Hand-over note after visiting two contract labs and a university culture group.

They need a refrigerated incubator shaker that stands on the floor: a closed cabinet with a glazed door, which swirls conical flasks in a horizontal circle at a set speed and temperature for days on end. We expect to sell 600 a year. It sits in the upper middle of the price range.

**Flasks.** Nine 1,000 ml flasks to ISO 1773 (131 across, 220 high), mostly up to half full, now and then full. Each goes in or out with one hand, under 100 N. Total load up to 14 kg. The flask carrier must come out for washing.

**Motion.** 19 mm orbit within 0.5 mm, because their methods are written for it. 20 to 450 rpm. It stops when the door opens, or if it is badly loaded.

**Temperature.** 10 °C in a 22 °C room, up to 70 °C.

**Mess.** 2 litres of spilt medium must stay in the chamber and off the drive. Wiped with 70% ethanol. Water leaves by a 1/2 inch hose.

**Room.** At most 800 wide, 950 deep and 1,250 high, and 210 kg. The door opens at least 120 degrees. Some will stand a second unit on top. Settings are read standing up.

**Extras.** Probe leads with plugs up to 50 mm across must get in. Power inside for a 50 W accessory. Shelves of 10 kg may be hung later.

**Supply and rules.** 230 V through a standard C13 cord, at most 1,200 W. IEC 61010-1 with its parts for heating, cooling and mixing equipment; it must stand at a 10 degree tilt with the door open.

**Our means.** The usual ones of a laboratory equipment maker: machining, sheet metal, welding, finishing, routing, plastics forming and electronics assembly in house, with suppliers for castings, mouldings, extrusions, springs, glass and refrigeration parts.

## Design

## What the swirling does to the machine

I size the drive for 500 rpm and 16 kg, and the chamber for 4 to 80 °C, a little beyond the brief. On a 9.5 mm throw, 500 rpm gives (52.4 rad/s)² × 0.0095 m = 26 m/s². With about 13 kg of moving parts and 16 kg of load, the platform pulls 29 × 26 = 750 N sideways, eight times a second, for days. Balance and bearings come first, then heat, spills and the user's hand.

## A cabinet that can be stacked

A chest with a top lid is simple, but a second unit on top would shut it for good. So the door is at the front. Refrigeration behind the chamber fails on depth: chamber and insulation end 696 mm behind the front face, the condensing unit takes 250 and the door 60, which makes 1,006 against 950. The drive and the condensing unit therefore go under the chamber.

The platform is 457 mm square and sweeps 476. The chamber is 544 wide, which leaves 34 mm each side. Clamps sit 150 mm apart, so the 131 mm flasks stand 19 mm clear of each other.

## Three cranks, so that nothing spins or sticks

One crank needs something to stop the platform from spinning. Crossed slides would reverse at every turn just above a wet floor. Two equal cranks can flip over where pins and shafts come into line. Three that are not in line have no such point, so I place three eccentrics on a 110 mm radius: one driven, two idling.

Three cranks also fight heat. At 80 °C the aluminium carrier grows 110 × 23e-6 × 60 = 0.15 mm at each pin, while the steel bridge below stays cool. Two arc slots round each bearing housing leave it hanging on two necks about 20 mm wide, which twist. I estimate 240 N per bearing from this, still to be tested.

Each shaft carries a half-disc weight opposite its pin. Together they hold 198 kg mm, or 198 / 9.5 = 20.8 kg at the throw: the moving parts plus half of 16 kg. Empty or with 16 kg, about 8 × 26 = 210 N is left. The weights hang more than 100 mm below the platform, so a rocking couple of over 50 N m also remains. A vibration sensor on the bridge lets the controller stop a bad load.

A 100 W, 1,500 rpm motor coupled directly would give only a third of its power at 500 rpm. A V-belt over 56 and 150 mm pulleys has it turning at 500 × 150 / 56 = 1,340 rpm. The motor bracket slides to tension the belt, and its nuts are reached from the front behind the fascia.

## Keeping medium off the bearings

The stainless chamber has a 12 mm sill. The bearing housings pass through the floor with rims 2 mm higher than the sill, so an overfull floor runs out at the door first. Two litres over 0.35 m² stand about 6 mm deep. Condensate falls into a sloping gutter, then to a drain with a self-closing hose coupling at the back.

## One hand on a flask

A strap or screw clamp takes two hands. Each of my clamps has four fingers of 0.61 mm spring stainless, drawn in by a garter spring with soft sleeves. The flask spreads them and they close on its cone. The price is force: on bare steel, at a friction of 0.4, I estimate a 109 N peak going in and 114 N coming out, where 100 N is allowed. So the fingers have a PTFE coat, sprayed on after bending, for a friction of 0.3 or less: 91 and 94 N. I expect a softer clamp to let a half-full flask climb out at 500 rpm.

## Heat, cold and a heater that may fail

Two fans draw air through a lower grille, over the evaporator and a 500 W heater, and blow it out above. With 50 mm of rigid foam board (40 in floor and door) and double glazing, I reckon on about 2 W/K. At 70 °C in a 22 °C room that is roughly 100 W, so most of the heater is left for warming up.

Two switches besides the controller's relay can cut the heater: a thermostat the user sets at the back, and a potted 115 °C cut-out above the heater. The door frame has no thermal break. Its rim will be warm in hot runs and may mist in cold ones. How hot it gets must still be worked out against the touch limits of IEC 61010-1; above them, an insulating strip has to part liner and frame.

## Making 600 a year

- **Sheet metal.** Base 4.76 mm steel, bridge 7.94, outer panels 1.21, chamber 1.21 stainless 304: laser-cut and bent, which needs no tools of its own. Steel panels are powder coated. The platform is punched on the turret, because its 169 M5 holes need collars for thread depth.
- **Turned parts.** Housings, bearing cups and pulleys in aluminium; eccentrics in stainless 303, turned on two axes with equal throws; the drain tube with its collar in stainless 304.
- **Fascia.** A 702 mm wide injection mould is hard to justify at this volume. I vacuum form 3 mm ABS, which asks for draft and round corners, and rout the keypad's seat. Its face leans back 35 degrees for a standing reader.
- **Foam** is routed from board. **Gaskets** are extruded EPDM, with a magnet strip pushed in.
- **Bought:** bearings, motor, belt, condensing unit, evaporator, fans, heater, relays, supply, inlet, residual-current breaker, hinges, feet.

## Order of assembly

The welded base takes its feet, condensing unit and motor. The bridge is built up with its shafts, weights and pulley, and bolted down; then the belt goes on. The mains tray follows. The chamber is completed with duct, baffle, insulation, deck and front frame, and lowered over the housings. Then the refrigerant lines are brazed and foamed in, and the shell closed. The bearing cups float in the carrier and are tightened while the drive turns slowly, so that they find their own centres. Platform, fascia and door come last.

## Check against the brief

- **Nine flasks, 14 kg:** they fit; the drive is sized for 16 kg. Half-full flasks at 450 rpm are to be tested. I expect full ones to need a limit of 400 rpm, at which they are to be tested too. The controller is to allow no more until the user confirms that none is over half full; does that suit the buyer?
- **One hand, under 100 N:** 91 N in and 94 N out by estimate, with the PTFE coat on the fingers, which rub on the glass at the peak; bare steel would take 109 and 114 N. A coat worn through would thus miss the limit, so its life must be shown or the clamp made a part to renew. The force is to be measured, with the coat new and worn, and whether flasks then stay in at speed is to be tested.
- **Carrier out for washing:** met; the platform is held by four screws.
- **Orbit:** 19 mm from the cranks' throw; how much it grows at full speed and load is to be tested.
- **20 to 450 rpm:** the top is met on motor speed, 450 × 150 / 56 = 1,205 of 1,500 rpm; power at the top and slow running are to be tested. For runs of days on end, the lives of bearings, belt and the bridge's necks are still to be worked out.
- **Stops on door opening or bad load:** door switch and sensor are fitted; to be tested.
- **10 to 70 °C:** to be tested.
- **Spill of 2 litres:** the pool is held, 6 mm deep behind a 12 mm sill; drips onto the sealed platform bearings are to be tested.
- **Ethanol:** the chamber's walls are stainless; the door's paint, gasket, sleeves, the fingers' PTFE coat, the ABS fascia and the polycarbonate keypad are to be tested. Vapour left by wiping must not meet the heater, which can reach 350 °C: an airing run with the heater off has yet to be specified.
- **Drain hose:** met, 1/2 inch coupling.
- **Size:** met, 724 × 854 × 1,085 over hinges, port cap, fascia and the screws in the top, against 800 × 950 × 1,250. The left side and the back must stay free for the condenser's air; how wide a gap it needs is to be tested.
- **Mass:** estimated at 187 kg; to be weighed.
- **Door:** met, 178 degrees against 120.
- **Second unit on top:** to be tested, running and at a 10 degree tilt, doors open; the load path is untested too. Two steel bars under the top carry its feet. Standing loose, these could walk, so each is bolted down: a slotted plate from the box grips the foot's cone, and two M6 screws through spacer tubes hold it to the bar. Tilted, the upper unit pulls (187 + 14) × 9.81 × sin 10° = 342 N along the top, and its imbalance adds 210 N, which makes 69 N for each of the eight screws. On a single unit, short screws close the threads. The model has the bars, their threads and these short screws; the plates, tubes and long screws are still to be drawn, and no unit may be stacked without them.
- **Read standing:** from 1 m away, eyes at 1,600 look about 19 degrees off the panel's normal; whether the digits are large enough is to be tested.
- **Probe plugs of 50 mm:** met, 60.5 mm bore. In the roof, a second unit would leave less than 40 mm free above the port. So it is in the left side, which stays free anyway, above the flasks and between the rear shelf upright and the baffle.
- **Accessory power:** an outlet is fitted in the roof; its use in hot and wet runs is to be tested. It puts 230 V into a wet chamber, so a two-pole 30 mA residual-current breaker feeds it, set in the back panel for test and reset from outside.
- **Shelves:** uprights are fitted, each taking 25 N from a 10 kg shelf; to be tested.
- **Supply:** met. 500 heater + 180 cooling + 150 low-voltage supply + 50 accessory = 880 W plus the low-voltage supply's own losses, against 1,200 W, through a C14 inlet.
- **IEC 61010-1 and the 10 degree tilt:** to be tested, the standard with its parts for heating, cooling and mixing equipment, the tilt with the door open.
- **Price class:** not costed.

design.py (build123d, millimetres) builds the pieces and their assembly, and ends with product, the parts list, where each made piece names the folder of its shop programs. Its other words: bodies: what moves as one, the first standing still; joins: how the copies of a body hold; joints: a tree, each at 0 in the pose drawn; after: joints that move first; holds_by: the pair that keeps a setting, or hand, or load; loose: taken away before the rest moves; stops: copies that meet at the end of a range; loops: pins that close a linkage; couples: gears, screws, belts and cables; followers: pushed along until they touch; springs: their two ends; cables: drawn only; order: each copy with the way it comes from, and how far; show: about six seconds of the product at work; bends: pressed aside as the other moves; limbs: a latch, tab or flap that bends as part of its piece; carries: the load of its use; yearly: how many are made in a year; spec: the ratings, loads, sizes and flows of such a product. Part 1 of 3:

FILE: design.py
"""Upright refrigerated incubator shaker: a platform of 457 on three eccentrics, 19 orbit, nine flask clamps."""
import math

from build123d import *

# The cabinet's panels share one origin, on the floor under the middle of the front frame.


def facing(way, *points):
    """Places whose z axis points along way."""
    return [Location(Plane(point, z_dir=way)) for point in points]


LEFT, RIGHT, FRONT, BACK, DOWN, UP = (-1, 0, 0), (1, 0, 0), (0, -1, 0), (0, 1, 0), (0, 0, -1), (0, 0, 1)
BOTH = (-1, 1)
ON, UNDER = (Align.CENTER, Align.CENTER, Align.MIN), (Align.CENTER, Align.CENTER, Align.MAX)

# Cabinet
HALF, DEPTH, BOTTOM, HEIGHT = 348, 720, 54, 1028
TOP = BOTTOM + HEIGHT
SKIN, FRAME_T, LINER_T, BASE_T = 1.21, 1.52, 1.21, 4.76  # stock gauges
INSIDE = HALF - SKIN
EDGE_BREAK, BACK_INSET = 0.3, 2.5  # the outer panels' cut edges are brushed round, and the back's lie on the flanges, clear of the bends
BASE_Z, BASE_RIM, BASE_EAR = BOTTOM + BASE_T, 106, 190
FLANGE, FRAME_FLANGE, TOP_FLANGE = 25, 48, 135
CLEAR, PILOT = 4.5, 3.2  # for tapping screws 4.2
SMALL_PILOT = 2.3  # for tapping screws 2.9
FEET_Y = (80, 692)
FEET = [(x * 296, y) for x in BOTH for y in FEET_Y]
COLLAR_HOLE = 14.8  # for weld nuts DIN 929 M12
DECK_POST, DECK_POSTS = (19.05, 1.5), [(x * 322, FEET_Y[1]) for x in BOTH]  # square tube
TOP_RAIL, TOP_RAIL_L = (25.4, 12.7), 686  # flat bar, under the feet of a second unit
COVER_Y, COVER_Z = (388, 708), (62, 272)
PULL, FRONT_PULL, COVER_PULL = (98, 64), (106, 193), (575, 186)
VENT, VENT_PITCH, VENT_Z, INTAKE = (7, 42), (10, 46), 178, (180, 136)
PORT, PORT_D, PORT_WALL, PORT_CAP = facing(LEFT, (-HALF, 527, 700))[0], 63.5, 1.5, 18  # between the rear upright and the baffle; its cap stands 18 proud

# Chamber
CHAMBER, FLOOR, ROOF, BAFFLE_Y, REAR, COVE, LIP = 272, 325, 1015, 575, 645, 12, 22
WALL = CHAMBER + LINER_T
SILL = 12  # keeps a spill in the chamber
SLAB, FLOOR_SLAB, SLAB_Y, TIP_ROOM = 50, 40, 14, 16
DECK_Z = FLOOR - LINER_T - FLOOR_SLAB
SLOT, SLOT_PITCH = (12.7, 5.5), (15.8, 8.5)
GRILLES = [(889, 17, 13), (486, 14, 20)]  # height, columns, rows
DUCT, DUCT_Z, DUCT_Y = 135, (380, 1002), BAFFLE_Y + LINER_T
FAN_Y, FAN_STEP, FAN_P = 606, 718, 105
FANS = facing(FRONT, *[(x * 63, FAN_Y, GRILLES[0][0]) for x in BOTH])
HEATER, HEATER_LEGS = facing(RIGHT, (-DUCT, 610, 640))[0], (-20, 20)
CUT_OUT = Location((-50, 592, FAN_STEP - LINER_T), (180, 0, 90))  # straight over the heater
PROBE, BULB = facing(RIGHT, *[(DUCT + LINER_T, 590, z) for z in (510, 455)])  # in the return air, ahead of the coil
COIL_Z, COIL, STUB_D = 500, (220, 40, 170), 10
LAMP, OUTLET, DRAIN = (-208, 400), (200, 300), (-190, 610)  # outlet and drain
ROOF_WAYS = (LAMP[0] - 25, OUTLET[0] - 13)  # x of their wires
DRAIN_D, DRAIN_Z, DRAIN_COLLAR = 12.7, 262, (20, 1.5)  # the collar is welded under the floor
GUTTER = [(DUCT_Y + 3, 13), (DRAIN[1], 0), (REAR, 14), (REAR, 28)]  # y and height of its section
GUTTER_L, GUTTER_AT = 327, Location((DRAIN[0] + 3, 0, FLOOR + 4), (0, -2, 0))  # falls to its end over the drain
UPRIGHT_L, UPRIGHT_H, UPRIGHT_T, UPRIGHT_PITCH = 440, 8, 0.91, 19
UPRIGHTS = [Location((s * CHAMBER, y, 700), (0, 0, 90 * s)) for s in BOTH for y in (110, 455)]
LINES = {"suction": (100, 7.938), "liquid": (65, 6.35)}  # x and diameter
LINE_Y, LINE_END, LINE_Z, LINE_R = 708, 660, (200, 450), 20
LAGGING_D, WELL_D = 22, 45
BRAZING_GAP, BRAZING_AT = (100, 62), (sum(x for x, _ in LINES.values()) / 2, LINE_Z[1])  # keeps the foam from the flame

# Door
DOOR_Z, DOOR_GAP, DOOR_R, DOOR_FLANGE = (289, 1080), 12, 12, 34
WINDOW, WINDOW_Z, WINDOW_R = (494, 622), 684, 25
TAPE_T, PANE_T, SPACER, PANE_LAP = 3, 4, (12.7, 31.75, 1.5), 18
SPACER_SIZE, SPACER_R = (WINDOW[0] + 20, WINDOW[1] + 20), 40  # along its middle
BREATHER_D, BREATHER_X = 1, 100  # the window breathes through the spacer's desiccant
PAN_PLAY = 0.5  # of the inner door in the outer
DOOR_Y = -DOOR_GAP - 2 * (SKIN + TAPE_T + PANE_T) - SPACER[1]
BADGE, BADGE_AT = (100, 42, 1.52), (-254, 1029)
GASKET_X, GASKET_Z, MAGNET = 329, (304, 1065), (9, 3)  # along the gasket's middle
GASKET_H, MAGNET_Y = DOOR_GAP + 0.3, 8.45  # the magnet draws its face onto the frame
GASKET, *GASKET_ROOMS = [half + [(-y, z) for y, z in half[::-1]] for half in (
    [(11, 0), (11, 1.6), (5.4, 4), (11, 6.4), (11, 7.6), (5.6, 8.2), (5.6, GASKET_H)], [(10, 1.2), (3.7, 4), (10, 6.8)], [(4.6, 8.4), (4.6, 11.5)])]
HINGE_X, HINGE_Y, HINGE_Z, LEAF, LEAF_HOLES = HALF + 5, -6, (377, 978), (39, 102, 2.5), (27, 40)
DOOR_OPEN = 178
DOOR_SWITCH = facing(FRONT, (-298, 0, 1034))[0]

# Fascia and keypad
FASCIA_HALF, FASCIA_Z, FASCIA_T, DRAFT = 351, (61, 264), 3, 3
SLOPE, CROWN = 35, 3600
FACE = Plane((0, -87, 200), x_dir=RIGHT, z_dir=Vector(FRONT).rotate(Axis.X, -SLOPE))
APRON, VALLEY, PILLAR = -92, (296, -44), (312, -54)
NOSE_Z, NOSE = 218, [(-40, 335, 188), (-140, 256, 59)]  # y and half axes
DISH = [(12, 152, 45), (-3, 362, 60)]  # depth and half axes
KEYPAD, KEYPAD_T, EMBOSS = (150, 43), 0.254, 0.8
SEAT, SEAT_DEPTH = (KEYPAD[0] + 1, KEYPAD[1] + 1), 0.5  # routed, so that the wall under the keys has a known thickness
PANEL = FACE.offset(-DISH[0][0] - SEAT_DEPTH)
DISPLAYS, DISPLAY = [(-90, 9), (-9, -5.5), (70, 9)], (31, 13.5)
LAMP_SLOT = (6, 2)
LAMPS = [(x + 20, y + dy) for (x, y), rows in zip(DISPLAYS, [(6, 0, -5), (6, 2, -2, -6), (6, 0, -5)]) for dy in rows]
FILTER, FILTERS = (46, 19, 1), [(x + 3.5, y) for x, y in DISPLAYS]
REBATE, SIGHT = (FILTER[0] + 0.6, FILTER[1] + 0.6), (40.6, 14.6)  # each filter is sealed onto a ledge round its window
KEY_D, ROUND_KEYS = 11, [(-16, 33.5), (0, 33.5), (16, 33.5), (-95, -7), (-95, -19), (-18, -20), (-18, -31.5), (63, -7), (63, -19)]
WIDE_KEYS = [(-80, -13, 16), (-1, -20, 20), (-1, -31.5, 20), (78, -13, 16)]  # x, y, width
KEYS, KEY_HOLE, KEY_TRAVEL = ROUND_KEYS + [key[:2] for key in WIDE_KEYS], 7, 0.3
BOARD, POST, POST_PILOT = (260, 80, 1.6), (9, 6.5), 1.7
POSTS = [(-112, -14), (-66, -22), (-32, -28), (20, -28), (49, -14), (106, -14), (-32, 28), (32, 28), (-112, 20), (112, 20)]
BOARD_AT = PANEL.offset(SEAT_DEPTH - FASCIA_T - POST[1] - BOARD[2]).location
PLUGS = {"supply": 112, "motor": 92, "heat": 74, "cool": 60, "outlet": 46, "fan": -48, "lamp": -64, "probe": -80, "door": -96, "shake": -112}  # x on the board
PLUG_Y, SWITCHES = 32, [BOARD_AT * Pos(*key, BOARD[2]) for key in KEYS]

# Drive
THROW, CENTRE_Y, TRIANGLE = 9.5, 298, 110
SHAFT_ANGLES = (-90, 30, 150)
SHAFTS = [(TRIANGLE * math.cos(math.radians(a)), CENTRE_Y + TRIANGLE * math.sin(math.radians(a))) for a in SHAFT_ANGLES]
PINS = [(x, y - THROW) for x, y in SHAFTS]
BRIDGE, BRIDGE_Y, BRIDGE_Z, BRIDGE_T, BRIDGE_FOOT = 215, (110, 422), 268, 7.94, 50  # z of its underside
RELIEF_R, RELIEF_W, RELIEF_ARC = 49, 10, 144  # each housing hangs on two necks, which twist as the hot carrier grows
MAIN_BEARING, PIN_BEARING = (20, 42, 12, 27), (15, 35, 11, 21.4)  # 6004, 6202: bore, outside, width, inner ring
FIT, SEAT_FIT = 0.01, 0.03  # k5 on the journals, N7 in the housings; shoulders, washers and circlips locate the rings
CUP_FIT = 0.04  # P7, shrunk in warm and still tight at 80 C; the C4 play allows for it
PIN_D, PIN_LEAD = PIN_BEARING[0] - 0.01, 1.5  # g6: the load turns with the pin, so its ring slides on and is clamped
CIRCLIP = (37, 1.6, 1.5)  # DIN 472 35: groove, its width, the ring's thickness
HOUSING_D, HOUSING_BORE, HOUSING_FLANGE, HOUSING_Z, HOUSING_PCD = 54, 36, (86, 8), (-16, 65), 70  # its flange lies under the bridge, so that it comes out downward
SPILL_RIM = (43, FLOOR + SILL + 2 - BRIDGE_Z)  # bore and top of each housing's rim: a spill runs over the sill before it reaches a bearing
SHAFT_Z = BRIDGE_Z + HOUSING_Z[1]  # the shaft's shoulder
JOURNAL, TAIL_D, FLAT, SHOULDER, WEB, PIN_SEAT = HOUSING_Z[1] - HOUSING_Z[0], 17, 7, (26, 1.5), (40, 6.5), (20, 13)
END_PLAY, END_THREAD, END_WASHER = 1, 18, 4  # each end falls short, so that its bolt clamps the stack
BEARING_SPACER = (20.6, 25.4, JOURNAL - 2 * MAIN_BEARING[2])  # bore, outside, length
RING_T, WEIGHT_R, WEIGHT_HUB, WEIGHT_T = 1.5, 93, 22, 15.88  # 198 kg mm in all: the platform and half its rated load
WEIGHT_Z = SHAFT_Z - JOURNAL - RING_T - WEIGHT_T
BELT, BELT_OVER, BELT_ANGLE, BELT_SPAN, GROOVE = (10, 6), 2.5, 36, 157, 9  # section Z, 630 inside, its flanks as bent
BIG_PULLEY, SMALL_PULLEY, RIM, HUB = (150, TAIL_D, 40, 38), (56, 14, 32, 34), 16, 12  # pitch diameter, bore, hub, groove angle to ISO 4183
BELT_Z = WEIGHT_Z - HUB - RIM / 2  # the belt runs a hub's length under the weights
PULLEY_Z = BELT_Z - RIM / 2 - HUB  # of the motor's, hub down
IDLER_TAIL = RING_T + WEIGHT_T - END_PLAY
DRIVE_TAIL = IDLER_TAIL + RIM + HUB
MOTOR, MOTOR_Z, MOTOR_P, MOTOR_PILOT, MOTOR_FLAT = (0, SHAFTS[0][1] + BELT_SPAN), 185, 69.6, 73, 6  # NEMA 34
SLACKEN, TAKE_UP, STUD_SLOT = 23, 13, 6.6  # the bracket's travel, to ISO 155
CUP_Z, CUP_D, CUP_FLANGE, CUP_LIP, CUP_PCD = SHAFT_Z + PIN_SEAT[1], 44, 80, (28, 2), 57
CUP_DISH, CUP_RIM = (78, 70), 2  # diameters at the rim and at the floor, and depth
CUP_HOLE, CUP_FLOAT = 6.5, 1.6  # a cup centres itself on its pin before its screws are tightened
CUP_H, CUP_NECK, CUP_SKIRT = PIN_BEARING[2] + CUP_LIP[1], 6.5, CIRCLIP[1] + 3
CARRIER, CARRIER_T, CARRIER_Z = 450, 7.94, CUP_Z + CUP_NECK

# Platform and clamps
PLATFORM, PLATFORM_T, PLATFORM_RIM, GRID, GRID_N = 457, 2.66, 18, 30, 13
COLLAR = 2.1  # under each tapped hole
RAIL, RAIL_L = (25.4, 19.05), 440
RAIL_Y = PLATFORM / 2 - PLATFORM_T
PLATFORM_AT = Pos(0, CENTRE_Y - THROW, CARRIER_Z + RAIL[1] + PLATFORM_T)
CLAMPS = [PLATFORM_AT * Pos(x * 5 * GRID, y * 5 * GRID) for y in (-1, 0, 1) for x in (-1, 0, 1)]
CLAMP_T, CLAMP_R, FINGER_W, DISC_D, DISC_T = 0.61, 2.6, 40, 90, 4.76
FINGER, CURL = [(58, 0), (29, 70), (40, 111), (39, 80)], 240  # lengths and headings, for a conical flask of 1000 ml, 131 across: the knee clears its belly
FINGER_FREE = 1  # degrees that each finger stands further out until the girdle draws it in
GIRDLE_D, GIRDLE_WIRE, GIRDLE_SIDE, SLEEVE = 5, 0.63, 48, (8, 1.7, 36)
FINGER_POINTS = [sum((Vector(l, 0).rotate(Axis.Z, a) for l, a in FINGER[:k]), Vector()) for k in range(len(FINGER) + 1)]
GIRDLE_R, GIRDLE_Z, _ = FINGER_POINTS[-1] + Vector(0, -CLAMP_R).rotate(Axis.Z, FINGER[-1][1])
SLEEVE_R = (GIRDLE_R + GIRDLE_SIDE / 2) / math.sqrt(2)
FINGER_TURNS, FINGER_ROOT, FINGER_SWING = [Rot(0, 0, a) for a in (45, 135, 225, 315)], 2, 13  # each finger bends outward from this height, by so many degrees at most
FLASK, FLASK_NECK, FLASK_HEEL, FLASK_WALL = (131, 220), (42, 170), 22, 2  # ISO 1773, 1000 ml: diameters and heights
FLASK_Z = GIRDLE_Z - FLASK_HEEL + math.sqrt((FLASK_HEEL + SLEEVE[0] / 2) ** 2 - (SLEEVE_R + FLASK_HEEL - FLASK[0] / 2) ** 2)
FLASK_AT, FLASK_IN, FLASK_LIFT = CLAMPS[1] * Pos(0, 0, FLASK_Z), CLAMP_T + DISC_T - FLASK_Z, 150

# Machine bay
COOLER, CONDENSER_X = Pos(-140, 550, BASE_Z), -186
TRAY_X, TRAY_Y, TRAY_H, TRAY_T, TRAY_FOOT = (130, 312), (428, 676), 20, 2.66, 20  # holds the mains parts clear of a wet base
TRAY_Z = BASE_Z + TRAY_H + TRAY_T
SUPPLY = Location((186, 515, TRAY_Z), (0, 0, 90))
RELAYS = [Location((274, y, TRAY_Z), (0, 0, 180)) for y in (455, 515, 575)]  # heater, compressor, outlet
STRIP, STRIP_PITCH, POLES = Pos(221, 645, TRAY_Z), 10, 12  # four poles each for earth, neutral and live
EARTHS = [Pos(180, 695, BASE_Z), *facing(LEFT, (-DUCT - LINER_T, 610, 560)), *facing(FRONT, (170, DEPTH, 190))]  # on base, duct and back
LIMIT = Location(Plane((285, DEPTH, 225), x_dir=LEFT, z_dir=BACK))
BREAKER = Location(Plane((288, DEPTH, 160), x_dir=LEFT, z_dir=BACK))  # for the chamber's outlet
SENSOR = Location(Plane((BRIDGE, 200, 220), x_dir=BACK, z_dir=RIGHT))
INLET = Location(Plane((230, DEPTH + SKIN, 190), x_dir=LEFT, z_dir=BACK))
PIVOT, PIVOT_D, ROCK, WELL = Pos(0, 14, 2), 2, 9, (19.2, 13, 22)  # the inlet's switch: depths are from its rocker's pivot
SWITCH_POLES, STEM, NOTCH = [Pos(0, s * 3.3) for s in BOTH], (4.5, 11, 13.5), (8, 15)
BLADE, BLADE_DEPTH, BLADE_TILT, CONTACT_ARM, RIB_T = (17, 3, 1), 17, 12, 7.5, 0.8
ROCKER_SPRING, SPRING_SEAT, PLUNGER_D, PLUNGER_L = (0.3, 2.4), 1, 2.4, 8  # wire and outside
PLUNGER_TIP = (BLADE_DEPTH * math.cos(math.radians(BLADE_TILT)) - BLADE[2] - PLUNGER_D / 2) / math.cos(math.radians(ROCK + BLADE_TILT)) + PLUNGER_D / 2
SPRING_L = PLUNGER_TIP - PLUNGER_L - SPRING_SEAT
ROCKER_AT, FULCRUM = INLET * PIVOT * Rot(0, -ROCK, 0), PIVOT * Pos(0, 0, -BLADE_DEPTH)
CONTACTS = [(FULCRUM * p * Rot(0, s * BLADE_TILT, 0) * Pos(s * CONTACT_ARM, 0, -abs(s) * RIB_T / 2)).position for p in SWITCH_POLES for s in (-1, 0, 1)]  # fixed contact, fulcrum and rest
ROCKER_SPRINGS = [ROCKER_AT * p * Pos(0, 0, -SPRING_SEAT - SPRING_L) for p in SWITCH_POLES]

# Fasteners: each list places the screws and the holes for them
TOP_SCREWS = [p for s in BOTH for p in facing((s, 0, 0), *[(s * HALF, y, z) for y, z in [(115, 1048), (275, 1048), (625, 1048), (115, 967), (275, 967)]])]
FRAME_SCREWS = [p for s in BOTH for p in facing((s, 0, 0), *[(s * HALF, y, z) for y, z in [(28, 210), (35, 175), (35, 102)]])]
FRAME_SCREWS += facing(LEFT, *[(-HALF, 28, z) for z in (430, 730, 1020)])
EAR_SCREWS = [p for s in BOTH for p in facing((s, 0, 0), *[(s * HALF, 362, z) for z in (102, 175)])]
COVER_TOP, COVER_LOW = [facing(RIGHT, *[(HALF + SKIN, y, z) for y in (402, 694)]) for z in (262, 74)]
LEFT_TOP, LEFT_LOW = [facing(LEFT, *[(-HALF - SKIN, p.position.Y, p.position.Z) for p in row]) for row in (COVER_TOP, COVER_LOW)]
BACK_SIDES = facing(BACK, *[(x * 335, DEPTH + SKIN, z) for x in BOTH for z in (130, 430, 730, 1030)])
BACK_TOP = facing(BACK, (0, DEPTH + SKIN, TOP - 14))
STACK_SCREWS = [Pos(x * 296 + s * 36, y, TOP) for y in FEET_Y for x in BOTH for s in BOTH]  # they close the threads that hold a second unit's feet
BACK_LOW = facing(BACK, *[(x * 200, DEPTH + SKIN, 88) for x in BOTH])
FRONT_LOW = facing(FRONT, *[(x * 250, 0, 95) for x in BOTH])
DECK_SCREWS = facing(FRONT, *[(x * 250, 0, 228) for x in BOTH])
LIP_SCREWS = facing(FRONT, *[(x * (CHAMBER + 13), 0, z) for x in BOTH for z in (360, 670, 980)], (0, 0, ROOF + 13))
BAFFLE_SCREWS = facing(FRONT, *[(x * 145, BAFFLE_Y, z) for x in BOTH for z in (395, 545, 796, 927)], (0, BAFFLE_Y, 704))
DUCT_SCREWS = facing(FRONT, *[(x * 110, REAR - LINER_T, 690) for x in BOTH])
COIL_SCREWS = facing(FRONT, *[(x * 80, REAR - LINER_T - 1, COIL_Z + z * 95) for x in BOTH for z in BOTH])
FAN_SCREWS = [fan * Pos(s * FAN_P / 2, s * FAN_P / 2, 25) for fan in FANS for s in BOTH]
CUT_OUT_SCREWS = [CUT_OUT * Pos(0, s * 12, 1) for s in BOTH]
LAMP_SCREWS = facing(DOWN, *[(LAMP[0], LAMP[1] + s * 49, ROOF - 3) for s in BOTH])
UPRIGHT_HOLES = facing(BACK, *[(-17, UPRIGHT_T, s * 150) for s in BOTH])
UPRIGHT_SCREWS = [upright * hole for upright in UPRIGHTS for hole in UPRIGHT_HOLES]
DOOR_SCREWS = facing(LEFT, *[(-HALF, -30, z) for z in (350, WINDOW_Z, 1020)])
DOOR_HINGE_SCREWS, FRAME_HINGE_SCREWS = [facing(RIGHT, *[(HALF + LEAF[2], HINGE_Y + side * LEAF_HOLES[0], z + s * LEAF_HOLES[1]) for z in HINGE_Z for s in BOTH]) for side in BOTH]
LEDGES = [Location((0, 0, FASCIA_Z[1]), (DRAFT, 0, 0)), Location((0, 0, FASCIA_Z[0]), (-DRAFT, 180, 0))]
LEDGE_HOLES = [Pos(x * 314, -9.5) for x in (-1, 0, 1)]
FASCIA_SCREWS, FASCIA_STUDS = [[ledge * hole for hole in LEDGE_HOLES] for ledge in LEDGES]  # the lower edge hooks onto studs
STUD_D, STUD_HOLE = 3, 3.8
BOARD_SCREWS = [BOARD_AT * Location((x, y, 0), (180, 0, 0)) for x, y in POSTS]
BRIDGE_BOLTS = [Pos(x * (BRIDGE + 32), y, BASE_Z + BRIDGE_T) for x in BOTH for y in (135, 260, 385)]
HOUSING_HOLES = [Rot(0, 0, a) * Location((HOUSING_PCD / 2, 0, -HOUSING_FLANGE[1]), (180, 0, 0)) for a in (90, 210, 330)]
HOUSING_BOLTS = [Pos(*shaft, BRIDGE_Z) * hole for shaft in SHAFTS for hole in HOUSING_HOLES]
BRACKET_SLOTS = [Pos(76, -10), Pos(106, 10)]
BRACKET_STUDS = [Pos(*MOTOR, BASE_Z) * slot for slot in BRACKET_SLOTS]
MOTOR_HOLES = [Pos(x * MOTOR_P / 2, y * MOTOR_P / 2) for x in BOTH for y in BOTH]
CUP_HOLES = [Rot(0, 0, a) * Pos(CUP_PCD / 2, 0, CUP_H) for a in (90, 210, 330)]
CUP_SCREWS = [Pos(*pin, CUP_Z) * hole for pin in PINS for hole in CUP_HOLES]
CORNER_HOLES = [Pos(x * 208, y * (RAIL_Y - RAIL[0] / 2)) for y in BOTH for x in BOTH]
RIM_HOLES = [p for s in BOTH for p in facing((0, s, 0), *[(x, s * PLATFORM / 2, -11) for x in (-196, -166, 166, 196)])]
DISC_HOLES = [Rot(0, 0, a) * Pos(GRID, 0) for a in (0, 90, 180, 270)]
COOLER_HOLES = [Pos(x * 160, y * 112, 2) for x in BOTH for y in BOTH]
COOLER_BOLTS = [COOLER * hole for hole in COOLER_HOLES]
BASE_NUTS = facing(DOWN, *[(p.position.X, p.position.Y, BOTTOM) for p in BRIDGE_BOLTS + COOLER_BOLTS])
TRAY_SCREWS = [Pos(x + s * 12, y - t * 20, BASE_Z + TRAY_T) for x, s in zip(TRAY_X, BOTH) for y, t in zip(TRAY_Y, BOTH)]
STRIP_HOLES = [Pos(s * 5 * STRIP_PITCH, 0, 7.4) for s in BOTH]
STRIP_SCREWS = [STRIP * hole for hole in STRIP_HOLES]
SUPPLY_HOLES = [Pos(x * 58.5, y * 38.5) for x in BOTH for y in BOTH]
SUPPLY_SCREWS = [SUPPLY * hole * Location((0, 0, -TRAY_T), (180, 0, 0)) for hole in SUPPLY_HOLES]
RELAY_HOLES = [Pos(s * 23.8, 0, 3) for s in BOTH]
RELAY_SCREWS = [relay * hole for relay in RELAYS for hole in RELAY_HOLES]
INLET_SCREWS = [INLET * Pos(s * 20, 0, 3) for s in BOTH]
LIMIT_HOLES, SENSOR_HOLES = [Pos(s * 14, 0, SKIN) for s in BOTH], [Pos(s * 18, 0, 3) for s in BOTH]
LIMIT_SCREWS, SENSOR_SCREWS = [LIMIT * hole for hole in LIMIT_HOLES], [SENSOR * hole for hole in SENSOR_HOLES]
BREAKER_HOLES = [Pos(0, s * 28, SKIN) for s in BOTH]
BREAKER_SCREWS = [BREAKER * hole for hole in BREAKER_HOLES]
LINER_GROMMETS = facing(FRONT, (-200, REAR, 660), (0, REAR, 790), (210, REAR, 480))  # heater, fans, probe and bulb
DUCT_GROMMET = facing(LEFT, (-DUCT - LINER_T, 610, 700))[0]
FAN_GROMMET, FRAME_GROMMET, DRAIN_OUT = facing(FRONT, (0, FAN_Y, 790))[0], facing(FRONT, (250, 0, 165))[0], facing(BACK, (-230, DEPTH + SKIN, 130))[0]
GROMMET_D, BIG_GROMMET_D, SEAL_D = 20, 35, 62
STUBS = facing(BACK, *[(x, REAR, LINE_Z[1]) for x, _ in LINES.values()])


def folded(axis, start, end, points, t, r=None):
    """Bent sheet from start to end along the axis. The points give one face; the metal lies to their left, and r is the inside radius."""
    points = [Vector(p) for p in points]
    left = [Vector(a.Y - b.Y, b.X - a.X).normalized() for a, b in zip(points, points[1:])]
    other = [p + (m + n) * t / (1 + m.dot(n)) for p, m, n in zip(points, left[:1] + left, left + left[-1:])]
    with BuildPart() as strip:
        with BuildSketch({"X": Plane.YZ.offset(start), "Y": Plane.XZ.offset(-end), "Z": Plane.XY.offset(start)}[axis]) as section:
            Polygon(*points, *other[::-1], align=None)
            for k, radius in enumerate(r if isinstance(r, list) else [r or t] * (len(points) - 2), 1):
                outer, inner = (points[k], other[k]) if left[k - 1].cross(left[k]).Z > 0 else (other[k], points[k])
                fillet(section.vertices().sort_by_distance(outer)[0], radius + t)
                fillet(section.vertices().sort_by_distance(inner)[0], radius)
        extrude(amount=end - start)
    return strip.part


def holes(places, d, reach=10):
    """In the piece that is being built: a round hole at each place."""
    with Locations(*places):
        Cylinder(d / 2, 2 * reach, mode=Mode.SUBTRACT)


def block(x, y, z, mode=Mode.ADD):
    """In the piece that is being built: a box over the three ranges."""
    with Locations((min(x), min(y), min(z))):
        Box(abs(x[1] - x[0]), abs(y[1] - y[0]), abs(z[1] - z[0]), align=Align.MIN, mode=mode)


def turned(*profile):
    """A round body through the points (diameter, z)."""
    with BuildPart() as body:
        with BuildSketch(Plane.XZ):
            Polygon(*[(d / 2, z) for d, z in profile], align=None)
        revolve(axis=Axis.Z)
    return body.part


def make_ring(bore, outside, high):
    return turned((bore, 0), (outside, 0), (outside, high), (bore, high))


# ---- Cabinet

def make_base():
    with BuildPart() as base:
        add(folded("Y", 55, 705, [(-INSIDE, BASE_EAR), (-INSIDE, BOTTOM), (INSIDE, BOTTOM), (INSIDE, BASE_EAR)], BASE_T, 6))
        for y in ((50, 170), (385, DEPTH)):
            block((-HALF, HALF), y, (BASE_RIM, TOP), Mode.SUBTRACT)
        add(folded("X", -320, 320, [(FRAME_T, BASE_RIM), (FRAME_T, BOTTOM), (DEPTH, BOTTOM), (DEPTH, BASE_RIM)], BASE_T, 6))
        block((-335.5, 335.5), (14, 60), (BOTTOM, BASE_Z))
        for s in BOTH:
            block((s * 325, s * 335.5), (3, DEPTH - 3), (BOTTOM, BASE_Z))  # tongues shut the corners against fingers
        holes([Pos(*foot, BOTTOM) for foot in FEET], COLLAR_HOLE)
        holes(BASE_NUTS, 6.6)
        holes(BRACKET_STUDS, 6)  # clinch studs M6
        holes(EAR_SCREWS + COVER_LOW + LEFT_LOW + BACK_LOW + FRONT_LOW + TRAY_SCREWS + EARTHS[:1], 4)
    return base.part


def make_box_tube(w, h, wall, length):
    with BuildPart() as tube:
        with BuildSketch():
            Rectangle(w, h)
            Rectangle(w - 2 * wall, h - 2 * wall, mode=Mode.SUBTRACT)
        extrude(amount=length)
    return tube.part


def make_deck_post():
    side, wall = DECK_POST
    return make_box_tube(side, side, wall, DECK_Z - SKIN - BASE_Z)


def make_top_rail():
    with BuildPart() as rail:
        with BuildSketch():
            Rectangle(*TOP_RAIL)
        extrude(amount=TOP_RAIL_L)
        holes(facing(BACK, *[(0, 0, TOP_RAIL_L / 2 + p.position.X) for p in STACK_SCREWS[:4]]), 6)  # M6
    return rail.part


def make_mains_tray():
    (left, right), top = TRAY_X, BASE_Z + TRAY_H
    with BuildPart() as tray:
        add(folded("Y", *TRAY_Y, [(left - TRAY_FOOT, BASE_Z), (left, BASE_Z), (left, top), (right, top), (right, BASE_Z), (right + TRAY_FOOT, BASE_Z)], TRAY_T))
        holes(TRAY_SCREWS, CLEAR, 4)
        holes(RELAY_SCREWS, 4)
        holes(STRIP_SCREWS, 3, 15)
        holes(SUPPLY_SCREWS, 3.4)
    return tray.part


def make_right_side():
    with BuildPart() as side:
        add(folded("Z", BOTTOM, TOP, [(HALF, 0), (HALF, DEPTH), (HALF - FLANGE, DEPTH)], SKIN))
        with BuildSketch(Plane.YZ.offset(HALF)):
            with Locations((sum(COVER_Y) / 2, 175)):
                RectangleRounded(260, 130, 8)  # service opening
            with Locations(FRONT_PULL):
                RectangleRounded(PULL[0] - 10, PULL[1] - 10, 3)
        extrude(amount=-SKIN, mode=Mode.SUBTRACT)
        holes(TOP_SCREWS + FRAME_SCREWS + EAR_SCREWS + COVER_TOP + COVER_LOW, CLEAR)
        holes(FRAME_HINGE_SCREWS, 5.5)
        holes(BACK_SIDES, PILOT)
    return side.part


def make_left_side():
    with BuildPart() as side:
        add(folded("Z", BOTTOM, TOP, [(FLANGE - HALF, DEPTH), (-HALF, DEPTH), (-HALF, 0)], SKIN))
        with BuildSketch(Plane.YZ.offset(-HALF)):
            with Locations((COOLER.position.Y, VENT_Z)):
                RectangleRounded(*INTAKE, 6)  # air for the condenser
            with Locations(FRONT_PULL):
                RectangleRounded(PULL[0] - 10, PULL[1] - 10, 3)
        extrude(amount=SKIN, mode=Mode.SUBTRACT)
        holes(TOP_SCREWS + FRAME_SCREWS + EAR_SCREWS + LEFT_TOP + LEFT_LOW, CLEAR)
        holes([PORT], PORT_D + 3)
        holes(BACK_SIDES, PILOT)
    return side.part


def make_top():
    with BuildPart() as top:
        add(folded("Y", 55, 712, [(INSIDE, TOP - TOP_FLANGE), (INSIDE, TOP), (-INSIDE, TOP), (-INSIDE, TOP - TOP_FLANGE)], SKIN))
        add(folded("X", -320, 320, [(DEPTH, TOP - FLANGE), (DEPTH, TOP), (60, TOP)], SKIN))
        block((-INSIDE, INSIDE), (0, 53), (TOP - SKIN, TOP))
        block((2.5 * SKIN - INSIDE, INSIDE - 2.5 * SKIN), (50, 60), (TOP - SKIN, TOP))
        holes(STACK_SCREWS, 6.6)
        holes(TOP_SCREWS + BACK_TOP, PILOT)
    return top.part


def make_back():
    with BuildPart() as back:
        with BuildSketch(Plane.XZ.offset(-DEPTH)):
            with Locations((0, (BOTTOM + TOP - BACK_INSET) / 2)):
                RectangleRounded(2 * (HALF - BACK_INSET), HEIGHT - BACK_INSET, 3)
        extrude(amount=-SKIN)
        with BuildSketch(Plane.XZ.offset(-DEPTH)):
            with Locations((-40, VENT_Z)), GridLocations(*VENT_PITCH, 28, 3):
                Rectangle(*VENT)
            with Locations((INLET.position.X, INLET.position.Z)):
                Rectangle(27.5, 47.5)  # for an IEC 60320 C14 inlet with switch and fuse
            with Locations((BREAKER.position.X, BREAKER.position.Z)):
                Rectangle(35, 41)
        extrude(amount=-SKIN, mode=Mode.SUBTRACT)
        holes(BACK_SIDES + BACK_TOP + BACK_LOW + EARTHS[2:] + LIMIT_SCREWS + BREAKER_SCREWS, CLEAR)
        holes([LIMIT], 8)
        holes(INLET_SCREWS, SMALL_PILOT)
        holes([DRAIN_OUT], 20.5)
    return back.part


def make_service_cover():
    with BuildPart() as cover:
        with BuildSketch(Plane.YZ.offset(HALF)):
            with Locations((sum(COVER_Y) / 2, sum(COVER_Z) / 2)):
                RectangleRounded(COVER_Y[1] - COVER_Y[0], COVER_Z[1] - COVER_Z[0], 3)
            with Locations(COVER_PULL):
                RectangleRounded(PULL[0] - 10, PULL[1] - 10, 3, mode=Mode.SUBTRACT)
        extrude(amount=SKIN)
        holes(COVER_TOP + COVER_LOW, CLEAR)
    return cover.part


def make_vent_cover():  # comes off for brushing the condenser
    with BuildPart() as cover:
        with BuildSketch(Plane.YZ.offset(-HALF)):
            with Locations((sum(COVER_Y) / 2, sum(COVER_Z) / 2)):
                RectangleRounded(COVER_Y[1] - COVER_Y[0], COVER_Z[1] - COVER_Z[0], 3)
            with Locations((COOLER.position.Y, VENT_Z)), GridLocations(*VENT_PITCH, 18, 3):
                Rectangle(*VENT, mode=Mode.SUBTRACT)
        extrude(amount=-SKIN)
        holes(LEFT_TOP + LEFT_LOW, CLEAR)
    return cover.part


def make_condenser_seal():  # the condenser draws room air only
    with BuildPart() as seal:
        block((-100, 100), (66 - VENT_Z, 268 - VENT_Z), (0, INSIDE + COOLER.position.X + CONDENSER_X))
        with BuildSketch():
            RectangleRounded(*INTAKE, 6)
        extrude(amount=SLAB, mode=Mode.SUBTRACT)
    return seal.part


def make_front_frame():
    top, sill = TOP - SKIN, FLOOR + SILL - 2
    with BuildPart() as frame:
        add(folded("Z", BOTTOM, top - 4, [(-INSIDE, FRAME_FLANGE), (-INSIDE, 0), (INSIDE, 0), (INSIDE, FRAME_FLANGE)], FRAME_T))
        add(folded("X", 4 - INSIDE, INSIDE - 4, [(FLANGE, top), (0, top), (0, ROOF)], FRAME_T))
        with BuildSketch(Plane.XZ):
            with Locations((0, (sill + ROOF) / 2)):
                RectangleRounded(2 * CHAMBER, ROOF - sill, 6)
            with Locations((0, 165)):
                RectangleRounded(400, 100, 8)  # way to the belt
        extrude(amount=-FRAME_T, mode=Mode.SUBTRACT)
        holes(LIP_SCREWS + DECK_SCREWS + FRONT_LOW, CLEAR)
        holes(FRAME_SCREWS, PILOT)
        holes(FRAME_HINGE_SCREWS, 6.4)  # clinch nuts M5
        holes([DOOR_SWITCH], 16)
        holes([FRAME_GROMMET], BIG_GROMMET_D)
    return frame.part


def make_deck():
    with BuildPart() as deck:
        add(folded("Y", 392, 706, [(INSIDE, DECK_Z - 34), (INSIDE, DECK_Z), (-INSIDE, DECK_Z), (-INSIDE, DECK_Z - 34)], SKIN))
        add(folded("X", -320, 320, [(400, DECK_Z), (FRAME_T, DECK_Z), (FRAME_T, DECK_Z - 66)], SKIN))
        block((-300, 300), (680, DEPTH), (BOTTOM, TOP), Mode.SUBTRACT)  # way for tubes and wires
        holes([Pos(*shaft, DECK_Z) for shaft in SHAFTS], SEAL_D)
        holes([Pos(*DRAIN, DECK_Z)], DRAIN_D + 5)
        holes(COVER_TOP + LEFT_TOP + DECK_SCREWS, PILOT)
    return deck.part


# ---- Chamber

def make_liner():
    with BuildPart() as liner:
        lip = FRAME_T + LINER_T
        add(folded("X", -CHAMBER, CHAMBER, [(lip, ROOF + LIP), (lip, ROOF + LINER_T), (REAR + LINER_T, ROOF + LINER_T), (REAR + LINER_T, FLOOR - LINER_T), (FRAME_T, FLOOR - LINER_T), (FRAME_T, FLOOR + SILL)][::-1], LINER_T, [LINER_T, COVE, COVE, LINER_T]))
        holes([Pos(*shaft, FLOOR) for shaft in SHAFTS], SEAL_D)
        holes([Pos(*DRAIN, FLOOR)], DRAIN_D + 0.2)
        holes([Pos(*LAMP, ROOF)] + LINER_GROMMETS, GROMMET_D)
        holes(STUBS, STUB_D + 0.2)
        with Locations((*OUTLET, ROOF)):
            Box(32.5, 25, 10, mode=Mode.SUBTRACT)  # IEC 60320 F outlet
        holes(LIP_SCREWS + DUCT_SCREWS + COIL_SCREWS + LAMP_SCREWS, PILOT)
    return liner.part


def make_liner_side(side):
    lip = FRAME_T + LINER_T
    path = [(side * (CHAMBER + LIP), lip), (side * WALL, lip), (side * WALL, 20)]
    with BuildPart() as wall:
        with BuildSketch(Plane.YZ.offset(side * CHAMBER)) as plate:
            with Locations((lip + 1.5, FLOOR - LINER_T)):
                Rectangle(REAR + LINER_T - lip - 1.5, ROOF - FLOOR + 2 * LINER_T, align=Align.MIN)
            fillet(plate.vertices().group_by(Axis.X)[-1], COVE + LINER_T)
        extrude(amount=side * LINER_T)
        add(folded("Z", FLOOR, ROOF, path[::side], LINER_T))
        holes(LIP_SCREWS + UPRIGHT_SCREWS, PILOT)
        if side < 0:
            holes([PORT], PORT_D + 0.2, 80)
    return wall.part


def make_duct():
    with BuildPart() as duct:
        x, front, back = DUCT + LINER_T, DUCT_Y + LINER_T, REAR
        add(folded("Z", *DUCT_Z, [(DUCT + LIP, front), (x, front), (x, back), (-x, back), (-x, front), (-DUCT - LIP, front)], LINER_T))
        holes(BAFFLE_SCREWS, PILOT)
        holes(DUCT_SCREWS + COIL_SCREWS + EARTHS[1:2], CLEAR)
        holes([DUCT_GROMMET], GROMMET_D)
        holes([HEATER * Pos(leg, 0) for leg in HEATER_LEGS], 14.5)
        holes([PROBE, BULB], 8.5)
        holes(STUBS, STUB_D + 2)
        holes(LINER_GROMMETS[1:2], 30)
    return duct.part


def make_fan_plate():
    with BuildPart() as plate:
        add(folded("X", -DUCT, DUCT, [(FAN_Y, ROOF - 1), (FAN_Y, FAN_STEP), (DUCT_Y, FAN_STEP), (DUCT_Y, FAN_STEP - 26)], LINER_T))
        holes(FANS, 116)
        holes(FAN_SCREWS, PILOT, 27)
        holes(BAFFLE_SCREWS[-1:], PILOT)
        holes([FAN_GROMMET], GROMMET_D)
        holes(CUT_OUT_SCREWS, SMALL_PILOT, 4)
    return plate.part


def make_gutter():  # under the coil and the duct's walls
    return folded("X", 0, GUTTER_L, GUTTER, LINER_T)


def make_baffle():
    edge = CHAMBER - 1
    with BuildPart() as baffle:
        add(folded("Z", FLOOR + SILL + 1, ROOF - 1, [(-edge, BAFFLE_Y + 16), (-edge, BAFFLE_Y), (edge, BAFFLE_Y), (edge, BAFFLE_Y + 16)], LINER_T))
        for z, columns, rows in GRILLES:
            with Locations(Plane.XZ.offset(-BAFFLE_Y) * Pos(0, z)), GridLocations(*SLOT_PITCH, columns, rows):
                Box(*SLOT, 4, mode=Mode.SUBTRACT)
        holes(BAFFLE_SCREWS, CLEAR)
    return baffle.part


def make_upright():
    rise = UPRIGHT_H - UPRIGHT_T
    with BuildPart() as upright:
        add(folded("Z", -UPRIGHT_L / 2, UPRIGHT_L / 2, [(-24, 0), (-8, 0), (-8, rise), (8, rise), (8, 0)], UPRIGHT_T, 1))
        with Locations(*[(0, UPRIGHT_H, k * UPRIGHT_PITCH) for k in range(-11, 12)]):
            Box(5, 4, 10, mode=Mode.SUBTRACT)  # slots for shelf clips
        holes(UPRIGHT_HOLES, CLEAR)
    return upright.part


def make_floor_slab():
    with BuildPart() as slab:
        block((-WALL - SLAB, WALL + SLAB), (SLAB_Y, REAR + LINER_T + SLAB), (0, FLOOR_SLAB))
        holes([Pos(*shaft) for shaft in SHAFTS], SEAL_D + 10, SLAB)
        holes([Pos(*DRAIN)], 25, SLAB)
    return slab.part


def make_side_slab(side):
    with BuildPart() as slab:
        block((SLAB_Y, REAR + LINER_T), (FLOOR - LINER_T, ROOF + LINER_T), (0, SLAB))
        holes([Pos(p.position.Y, p.position.Z) for p in UPRIGHT_SCREWS], TIP_ROOM, SLAB)
        if side < 0:
            holes([Pos(PORT.position.Y, PORT.position.Z)], PORT_D + 1.5, SLAB)
    return slab.part


def make_back_slab():
    with BuildPart() as slab:
        block((-WALL - SLAB, WALL + SLAB), (FLOOR - LINER_T, ROOF + LINER_T), (0, SLAB))
        holes([Pos(p.position.X, p.position.Z) for p in LINER_GROMMETS], 30, SLAB)
        holes([Pos(p.position.X, p.position.Z) for p in DUCT_SCREWS + COIL_SCREWS], TIP_ROOM, SLAB)
        with BuildSketch(), Locations(BRAZING_AT):
            SlotOverall(*BRAZING_GAP)
        extrude(amount=SLAB, mode=Mode.SUBTRACT)
    return slab.part


def make_roof_slab():
    with BuildPart() as slab:
        block((-WALL - SLAB, WALL + SLAB), (SLAB_Y, REAR + LINER_T + SLAB), (0, SLAB))
        with BuildSketch():
            with Locations((-WALL - SLAB, SLAB_Y)):
                RectangleRounded(90, 72, 8)  # room for the door switch
            with Locations(*[(x, REAR + LINER_T + SLAB) for x in ROOF_WAYS]):
                RectangleRounded(24, 80, 8)  # the wires pass under the top rail
        extrude(amount=SLAB, mode=Mode.SUBTRACT)
        holes([Pos(*LAMP), Pos(*OUTLET)], WELL_D, SLAB)
        holes([Pos(p.position.X, p.position.Y) for p in LAMP_SCREWS], TIP_ROOM, SLAB)
    return slab.part


def make_port_tube():
    return make_ring(PORT_D - 2 * PORT_WALL, PORT_D, HALF + PORT_CAP - 2 - CHAMBER)


def make_drain_tube():
    (collar, thick), seat, top = DRAIN_COLLAR, FLOOR - LINER_T - DRAIN_Z, FLOOR - DRAIN_Z
    return turned((DRAIN_D - 2, 0), (DRAIN_D, 0), (DRAIN_D, seat - thick), (collar, seat - thick), (collar, seat), (DRAIN_D, seat), (DRAIN_D, top), (DRAIN_D - 2, top))


def pipe(bore, outside, start, end, *lead):
    """Along a refrigerant line: through the lead, back from y = start at the bottom, up, and forward to y = end."""
    with BuildPart() as line:
        with BuildLine():
            path = FilletPolyline(*lead, (0, start, LINE_Z[0]), (0, LINE_Y, LINE_Z[0]), (0, LINE_Y, LINE_Z[1]), (0, end, LINE_Z[1]), radius=LINE_R)
        with BuildSketch(Plane(path @ 0, z_dir=path % 0)):
            Circle(outside / 2)
            if bore:
                Circle(bore / 2, mode=Mode.SUBTRACT)
        sweep()
    return line.part


def make_line(d):
    return pipe(d - 1.6, d, LINE_END, LINE_END)


# ---- Door

def window(grow, mode=Mode.ADD):
    with Locations((0, WINDOW_Z)):
        RectangleRounded(WINDOW[0] + 2 * grow, WINDOW[1] + 2 * grow, WINDOW_R + grow, mode=mode)


def make_door():
    low, high, corner = *DOOR_Z, DOOR_R + SKIN
    with BuildPart() as door:
        add(folded("X", 0.2 - INSIDE, INSIDE - 0.2, [(-DOOR_GAP, high), (DOOR_Y, high), (DOOR_Y, low), (-DOOR_GAP, low)], SKIN, DOOR_R))
        for s in BOTH:
            block((s * (INSIDE - 2 * SKIN), s * HALF), (DOOR_Y, 0), (low + corner, high - corner), Mode.SUBTRACT)  # bend relief
        add(folded("Z", low + corner + 1.5, high - corner - 1.5, [(-HALF, -DOOR_GAP), (-HALF, DOOR_Y), (HALF, DOOR_Y), (HALF, -DOOR_GAP)], SKIN))
        with BuildSketch(Plane.YZ.offset(INSIDE), Plane.YZ.offset(-HALF)) as end:  # the side flanges run on into the round corners
            with Locations((DOOR_Y + 2 * SKIN, low)):
                Rectangle(-DOOR_GAP - DOOR_Y - 2 * SKIN, high - low, align=Align.MIN)
            fillet(end.vertices().group_by(Axis.X)[0], corner - 1)
        extrude(amount=SKIN)
        with BuildSketch(Plane.XZ.offset(-DOOR_Y)):
            window(0)
        extrude(amount=-SKIN, mode=Mode.SUBTRACT)
        holes(DOOR_SCREWS, CLEAR)
        holes(DOOR_HINGE_SCREWS, 5.5)
    return door.part


def make_inner_door():
    low, high, left, tip = DOOR_Z[0] + SKIN + PAN_PLAY, DOOR_Z[1] - SKIN - PAN_PLAY, PAN_PLAY - INSIDE, -DOOR_GAP - DOOR_FLANGE
    with BuildPart() as pan:
        add(folded("X", left + 4, INSIDE - 4, [(tip, low), (-DOOR_GAP, low), (-DOOR_GAP, high), (tip, high)], SKIN))
        add(folded("Z", low + 4, high - 4, [(INSIDE, tip), (INSIDE, -DOOR_GAP), (left, -DOOR_GAP), (left, tip)], SKIN))
        with BuildSketch(Plane.XZ.offset(DOOR_GAP)):
            window(0)
        extrude(amount=SKIN, mode=Mode.SUBTRACT)
        holes(DOOR_SCREWS, PILOT)
        holes(DOOR_HINGE_SCREWS, 6.4)  # clinch nuts M5
    return pan.part


def make_pane():
    with BuildPart() as pane:
        with BuildSketch():
            window(PANE_LAP)
        extrude(amount=PANE_T)
    return pane.part


def make_glazing_tape():
    with BuildPart() as tape:
        with BuildSketch():
            window(PANE_LAP)
            window(1, Mode.SUBTRACT)
        extrude(amount=TAPE_T)
    return tape.part


def make_spacer():
    w, h, wall = SPACER
    with BuildPart() as spacer:
        for inset, mode in ((0, Mode.ADD), (wall, Mode.SUBTRACT)):
            with BuildSketch(Plane.XY.offset(inset)):
                for grow, way in ((w - 2 * inset, Mode.ADD), (2 * inset - w, Mode.SUBTRACT)):
                    RectangleRounded(SPACER_SIZE[0] + grow, SPACER_SIZE[1] + grow, SPACER_R + grow / 2, mode=way)
            extrude(amount=h - 2 * inset, mode=mode)
        block((-0.5, 0.5), (0, -SPACER_SIZE[1]), (0, h), Mode.SUBTRACT)  # where its ends meet
        holes(facing(BACK, (BREATHER_X, -SPACER_SIZE[1] / 2, h / 2)), BREATHER_D)
    return spacer.part


def make_door_slab():
    with BuildPart() as slab:
        with BuildSketch():
            with Locations((0, sum(DOOR_Z) / 2)):
                Rectangle(2 * HALF - 30, DOOR_Z[1] - DOOR_Z[0] - 30)
            window(PANE_LAP + 3, Mode.SUBTRACT)
        extrude(amount=FLOOR_SLAB)
    return slab.part


def make_badge():
    with BuildPart() as badge:
        with BuildSketch():
            RectangleRounded(*BADGE[:2], 3)
        extrude(amount=BADGE[2])
    return badge.part

def make_gasket(length):
    with BuildPart() as gasket:
        with BuildSketch(Plane.YZ):
            Polygon(*GASKET, align=None)
            for room in GASKET_ROOMS:
                Polygon(*room, align=None, mode=Mode.SUBTRACT)
        extrude(amount=length, both=True)
        for s in BOTH:
            split(bisect_by=Plane((s * length / 2, 0, 0), z_dir=(s, -1, 0)), keep=Keep.BOTTOM)  # mitres
    return gasket.part


# ---- Fascia

def fascia_body(inset):
    """The fascia's outside, or with inset its inside. It runs on behind the front frame's face."""
    lean, low, high = math.tan(math.radians(DRAFT)), FASCIA_Z[0] + inset, FASCIA_Z[1] - inset
    with BuildPart() as crown:
        with Locations(FACE * Location((0, 0, -CROWN), (90, 0, 0))):
            Cylinder(CROWN - inset, 900)
    with BuildPart() as nose:
        for y, a, b in NOSE:
            with BuildSketch(Plane.XZ.offset(-y)), Locations((0, NOSE_Z)):
                Ellipse(a - 1.25 * inset, b - 1.6 * inset)
        loft()
        add(crown.part, mode=Mode.INTERSECT)
        fillet(nose.faces().filter_by(GeomType.CYLINDER)[0].edges().sort_by(Axis.Z)[0], 6 - inset)  # the lip
        block((-HALF, HALF), (-200, 0), (88, 248), Mode.INTERSECT)
    with BuildPart() as body:
        with BuildSketch(Plane.XY.offset(low - 5)) as plan:
            with BuildLine():
                half = [VALLEY, PILLAR, (FASCIA_HALF + PILLAR[1] * lean, PILLAR[1]), (FASCIA_HALF + 30 * lean, 30)]
                ThreePointArc((-VALLEY[0], VALLEY[1]), (0, APRON), VALLEY)
                Polyline(*half, *[(-x, y) for x, y in half[::-1]])
            make_face()
            fillet(plan.vertices().filter_by(lambda v: v.Y < 0), 16)
            if inset:
                offset(amount=-inset)
        extrude(amount=high - low + 10)
        with BuildSketch(Plane.YZ):
            Polygon((20, low - 20 * lean), (20, high + 20 * lean), (-200, high - 200 * lean), (-200, low + 200 * lean), align=None)
        extrude(amount=2 * HALF, both=True, mode=Mode.INTERSECT)
        add(crown.part, mode=Mode.INTERSECT)
        slope = body.faces().filter_by(lambda f: 0.3 < f.normal_at().Z < 0.8).sort_by(SortBy.AREA)[-1]
        fillet(slope.edges().sort_by(Axis.Z)[-1], 20 - inset)
        walls = body.faces().filter_by(lambda f: abs(f.normal_at().Z) < 0.001 and f.center().Y < 0)
        fillet([e for f in walls for e in f.edges() if abs(e.tangent_at(0.5).Z) < 0.999], 8 - inset)
        add(nose.part)
        for depth, a, b in DISH:
            with BuildSketch(FACE.offset(-depth - inset)):
                Ellipse(a + inset / 2, b + inset / 2)
        loft(mode=Mode.SUBTRACT)
    return body.part


def make_fascia():
    with BuildPart() as fascia:
        add(fascia_body(0))
        add(fascia_body(FASCIA_T), mode=Mode.SUBTRACT)
        split(bisect_by=Plane.XZ.offset(0.5), keep=Keep.TOP)
        with BuildSketch(PANEL):
            Ellipse(*SEAT)
        extrude(amount=2 * SEAT_DEPTH, mode=Mode.SUBTRACT)
        with BuildSketch(PANEL), Locations(*FILTERS):
            RectangleRounded(*REBATE, 2)
        extrude(amount=-FILTER[2], mode=Mode.SUBTRACT)
        with BuildSketch(PANEL):
            with Locations(*FILTERS):
                RectangleRounded(*SIGHT, 2)
            with Locations(*KEYS):
                Circle(KEY_HOLE / 2)
        extrude(amount=FASCIA_T + 1, both=True, mode=Mode.SUBTRACT)
        holes(FASCIA_SCREWS, CLEAR, 5)
        holes(FASCIA_STUDS, STUD_HOLE, 5)
    return fascia.part


def make_fascia_rail():
    lean = math.tan(math.radians(DRAFT))
    with BuildPart() as rail:
        add(folded("X", -324, 324, [(0, -FASCIA_T - 22), (0, -FASCIA_T), (-16, -FASCIA_T - 16 * lean)], SKIN))
        holes([Rot(DRAFT, 0, 0) * hole for hole in LEDGE_HOLES], STUD_D, 6)  # for studs, or as the screws' pilots
    return rail.part


def keypad_body(inset):
    """The film's embossed keys alone, or with inset the hollows behind them."""
    with BuildPart() as body:
        with BuildSketch(Plane.XY.offset(KEYPAD_T - inset)):
            with Locations(*ROUND_KEYS):
                Circle(KEY_D / 2 - 0.4 * inset)
            for x, y, w in WIDE_KEYS:
                with Locations((x, y)):
                    RectangleRounded(w - 0.8 * inset, KEY_D - 1 - 0.8 * inset, 2.5 - 0.4 * inset)
        extrude(amount=EMBOSS, taper=45)
    return body.part


def make_keypad():
    with BuildPart() as keypad:
        with BuildSketch():
            Ellipse(*KEYPAD)
            with Locations(*DISPLAYS):
                RectangleRounded(*DISPLAY, 2, mode=Mode.SUBTRACT)  # the print's clear fields are cut out, and the filters close them
            with Locations(*LAMPS):
                SlotOverall(*LAMP_SLOT, mode=Mode.SUBTRACT)
        extrude(amount=KEYPAD_T)
        add(keypad_body(0))
        add(keypad_body(KEYPAD_T), mode=Mode.SUBTRACT)
    return keypad.part


def make_filter():
    with BuildPart() as pane:
        with BuildSketch():
            RectangleRounded(*FILTER[:2], 2)
        extrude(amount=FILTER[2])
    return pane.part


def make_post():
    return make_ring(POST_PILOT, *POST)


def make_board():
    with BuildPart() as board:
        with BuildSketch():
            Rectangle(*BOARD[:2])
            with Locations(*POSTS):
                Circle(1.25, mode=Mode.SUBTRACT)
        extrude(amount=BOARD[2])
    return board.part


# ---- Drive

def make_bridge():
    x, foot, top = BRIDGE, BASE_Z + BRIDGE_T, BRIDGE_Z + BRIDGE_T
    with BuildPart() as bridge:
        add(folded("Y", *BRIDGE_Y, [(x + BRIDGE_FOOT, foot), (x, foot), (x, top), (-x, top), (-x, foot), (-x - BRIDGE_FOOT, foot)], BRIDGE_T, 10))
        with BuildSketch(Plane.XY.offset(BRIDGE_Z)):
            for shaft, angle in zip(SHAFTS, SHAFT_ANGLES):
                for side in (0, 180):
                    SlotArc(Edge.make_circle(RELIEF_R, start_angle=0, end_angle=RELIEF_ARC).moved(Location(shaft, angle + side - RELIEF_ARC / 2)), RELIEF_W)
        extrude(amount=BRIDGE_T, mode=Mode.SUBTRACT)
        holes([Pos(*shaft, BRIDGE_Z) for shaft in SHAFTS], HOUSING_D + 0.4)
        holes(HOUSING_BOLTS, 6, 20)
        holes(BRIDGE_BOLTS, 6.6)
        holes(SENSOR_SCREWS, 4, 15)
    return bridge.part


def make_housing():
    (low, high), (flange, thick), seat, wide = HOUSING_Z, HOUSING_FLANGE, MAIN_BEARING[1] - SEAT_FIT, MAIN_BEARING[2]
    rim, top = SPILL_RIM
    with BuildPart() as housing:
        add(turned((seat, low), (HOUSING_D, low), (HOUSING_D, -thick), (flange, -thick), (flange, 0), (HOUSING_D, 0), (HOUSING_D, top),
                   (rim, top), (rim, high), (seat, high - 0.5), (seat, high - wide), (HOUSING_BORE, high - wide), (HOUSING_BORE, low + wide), (seat, low + wide)))
        for end in (housing.faces().sort_by(Axis.Z)[0], housing.faces().sort_by(Axis.Z)[-1]):
            chamfer(end.edges(), 0.5)
        holes(HOUSING_HOLES, 6.6)
    return housing.part


def make_bearing_spacer():
    return make_ring(*BEARING_SPACER)  # takes the tail bolt's pull past the balls
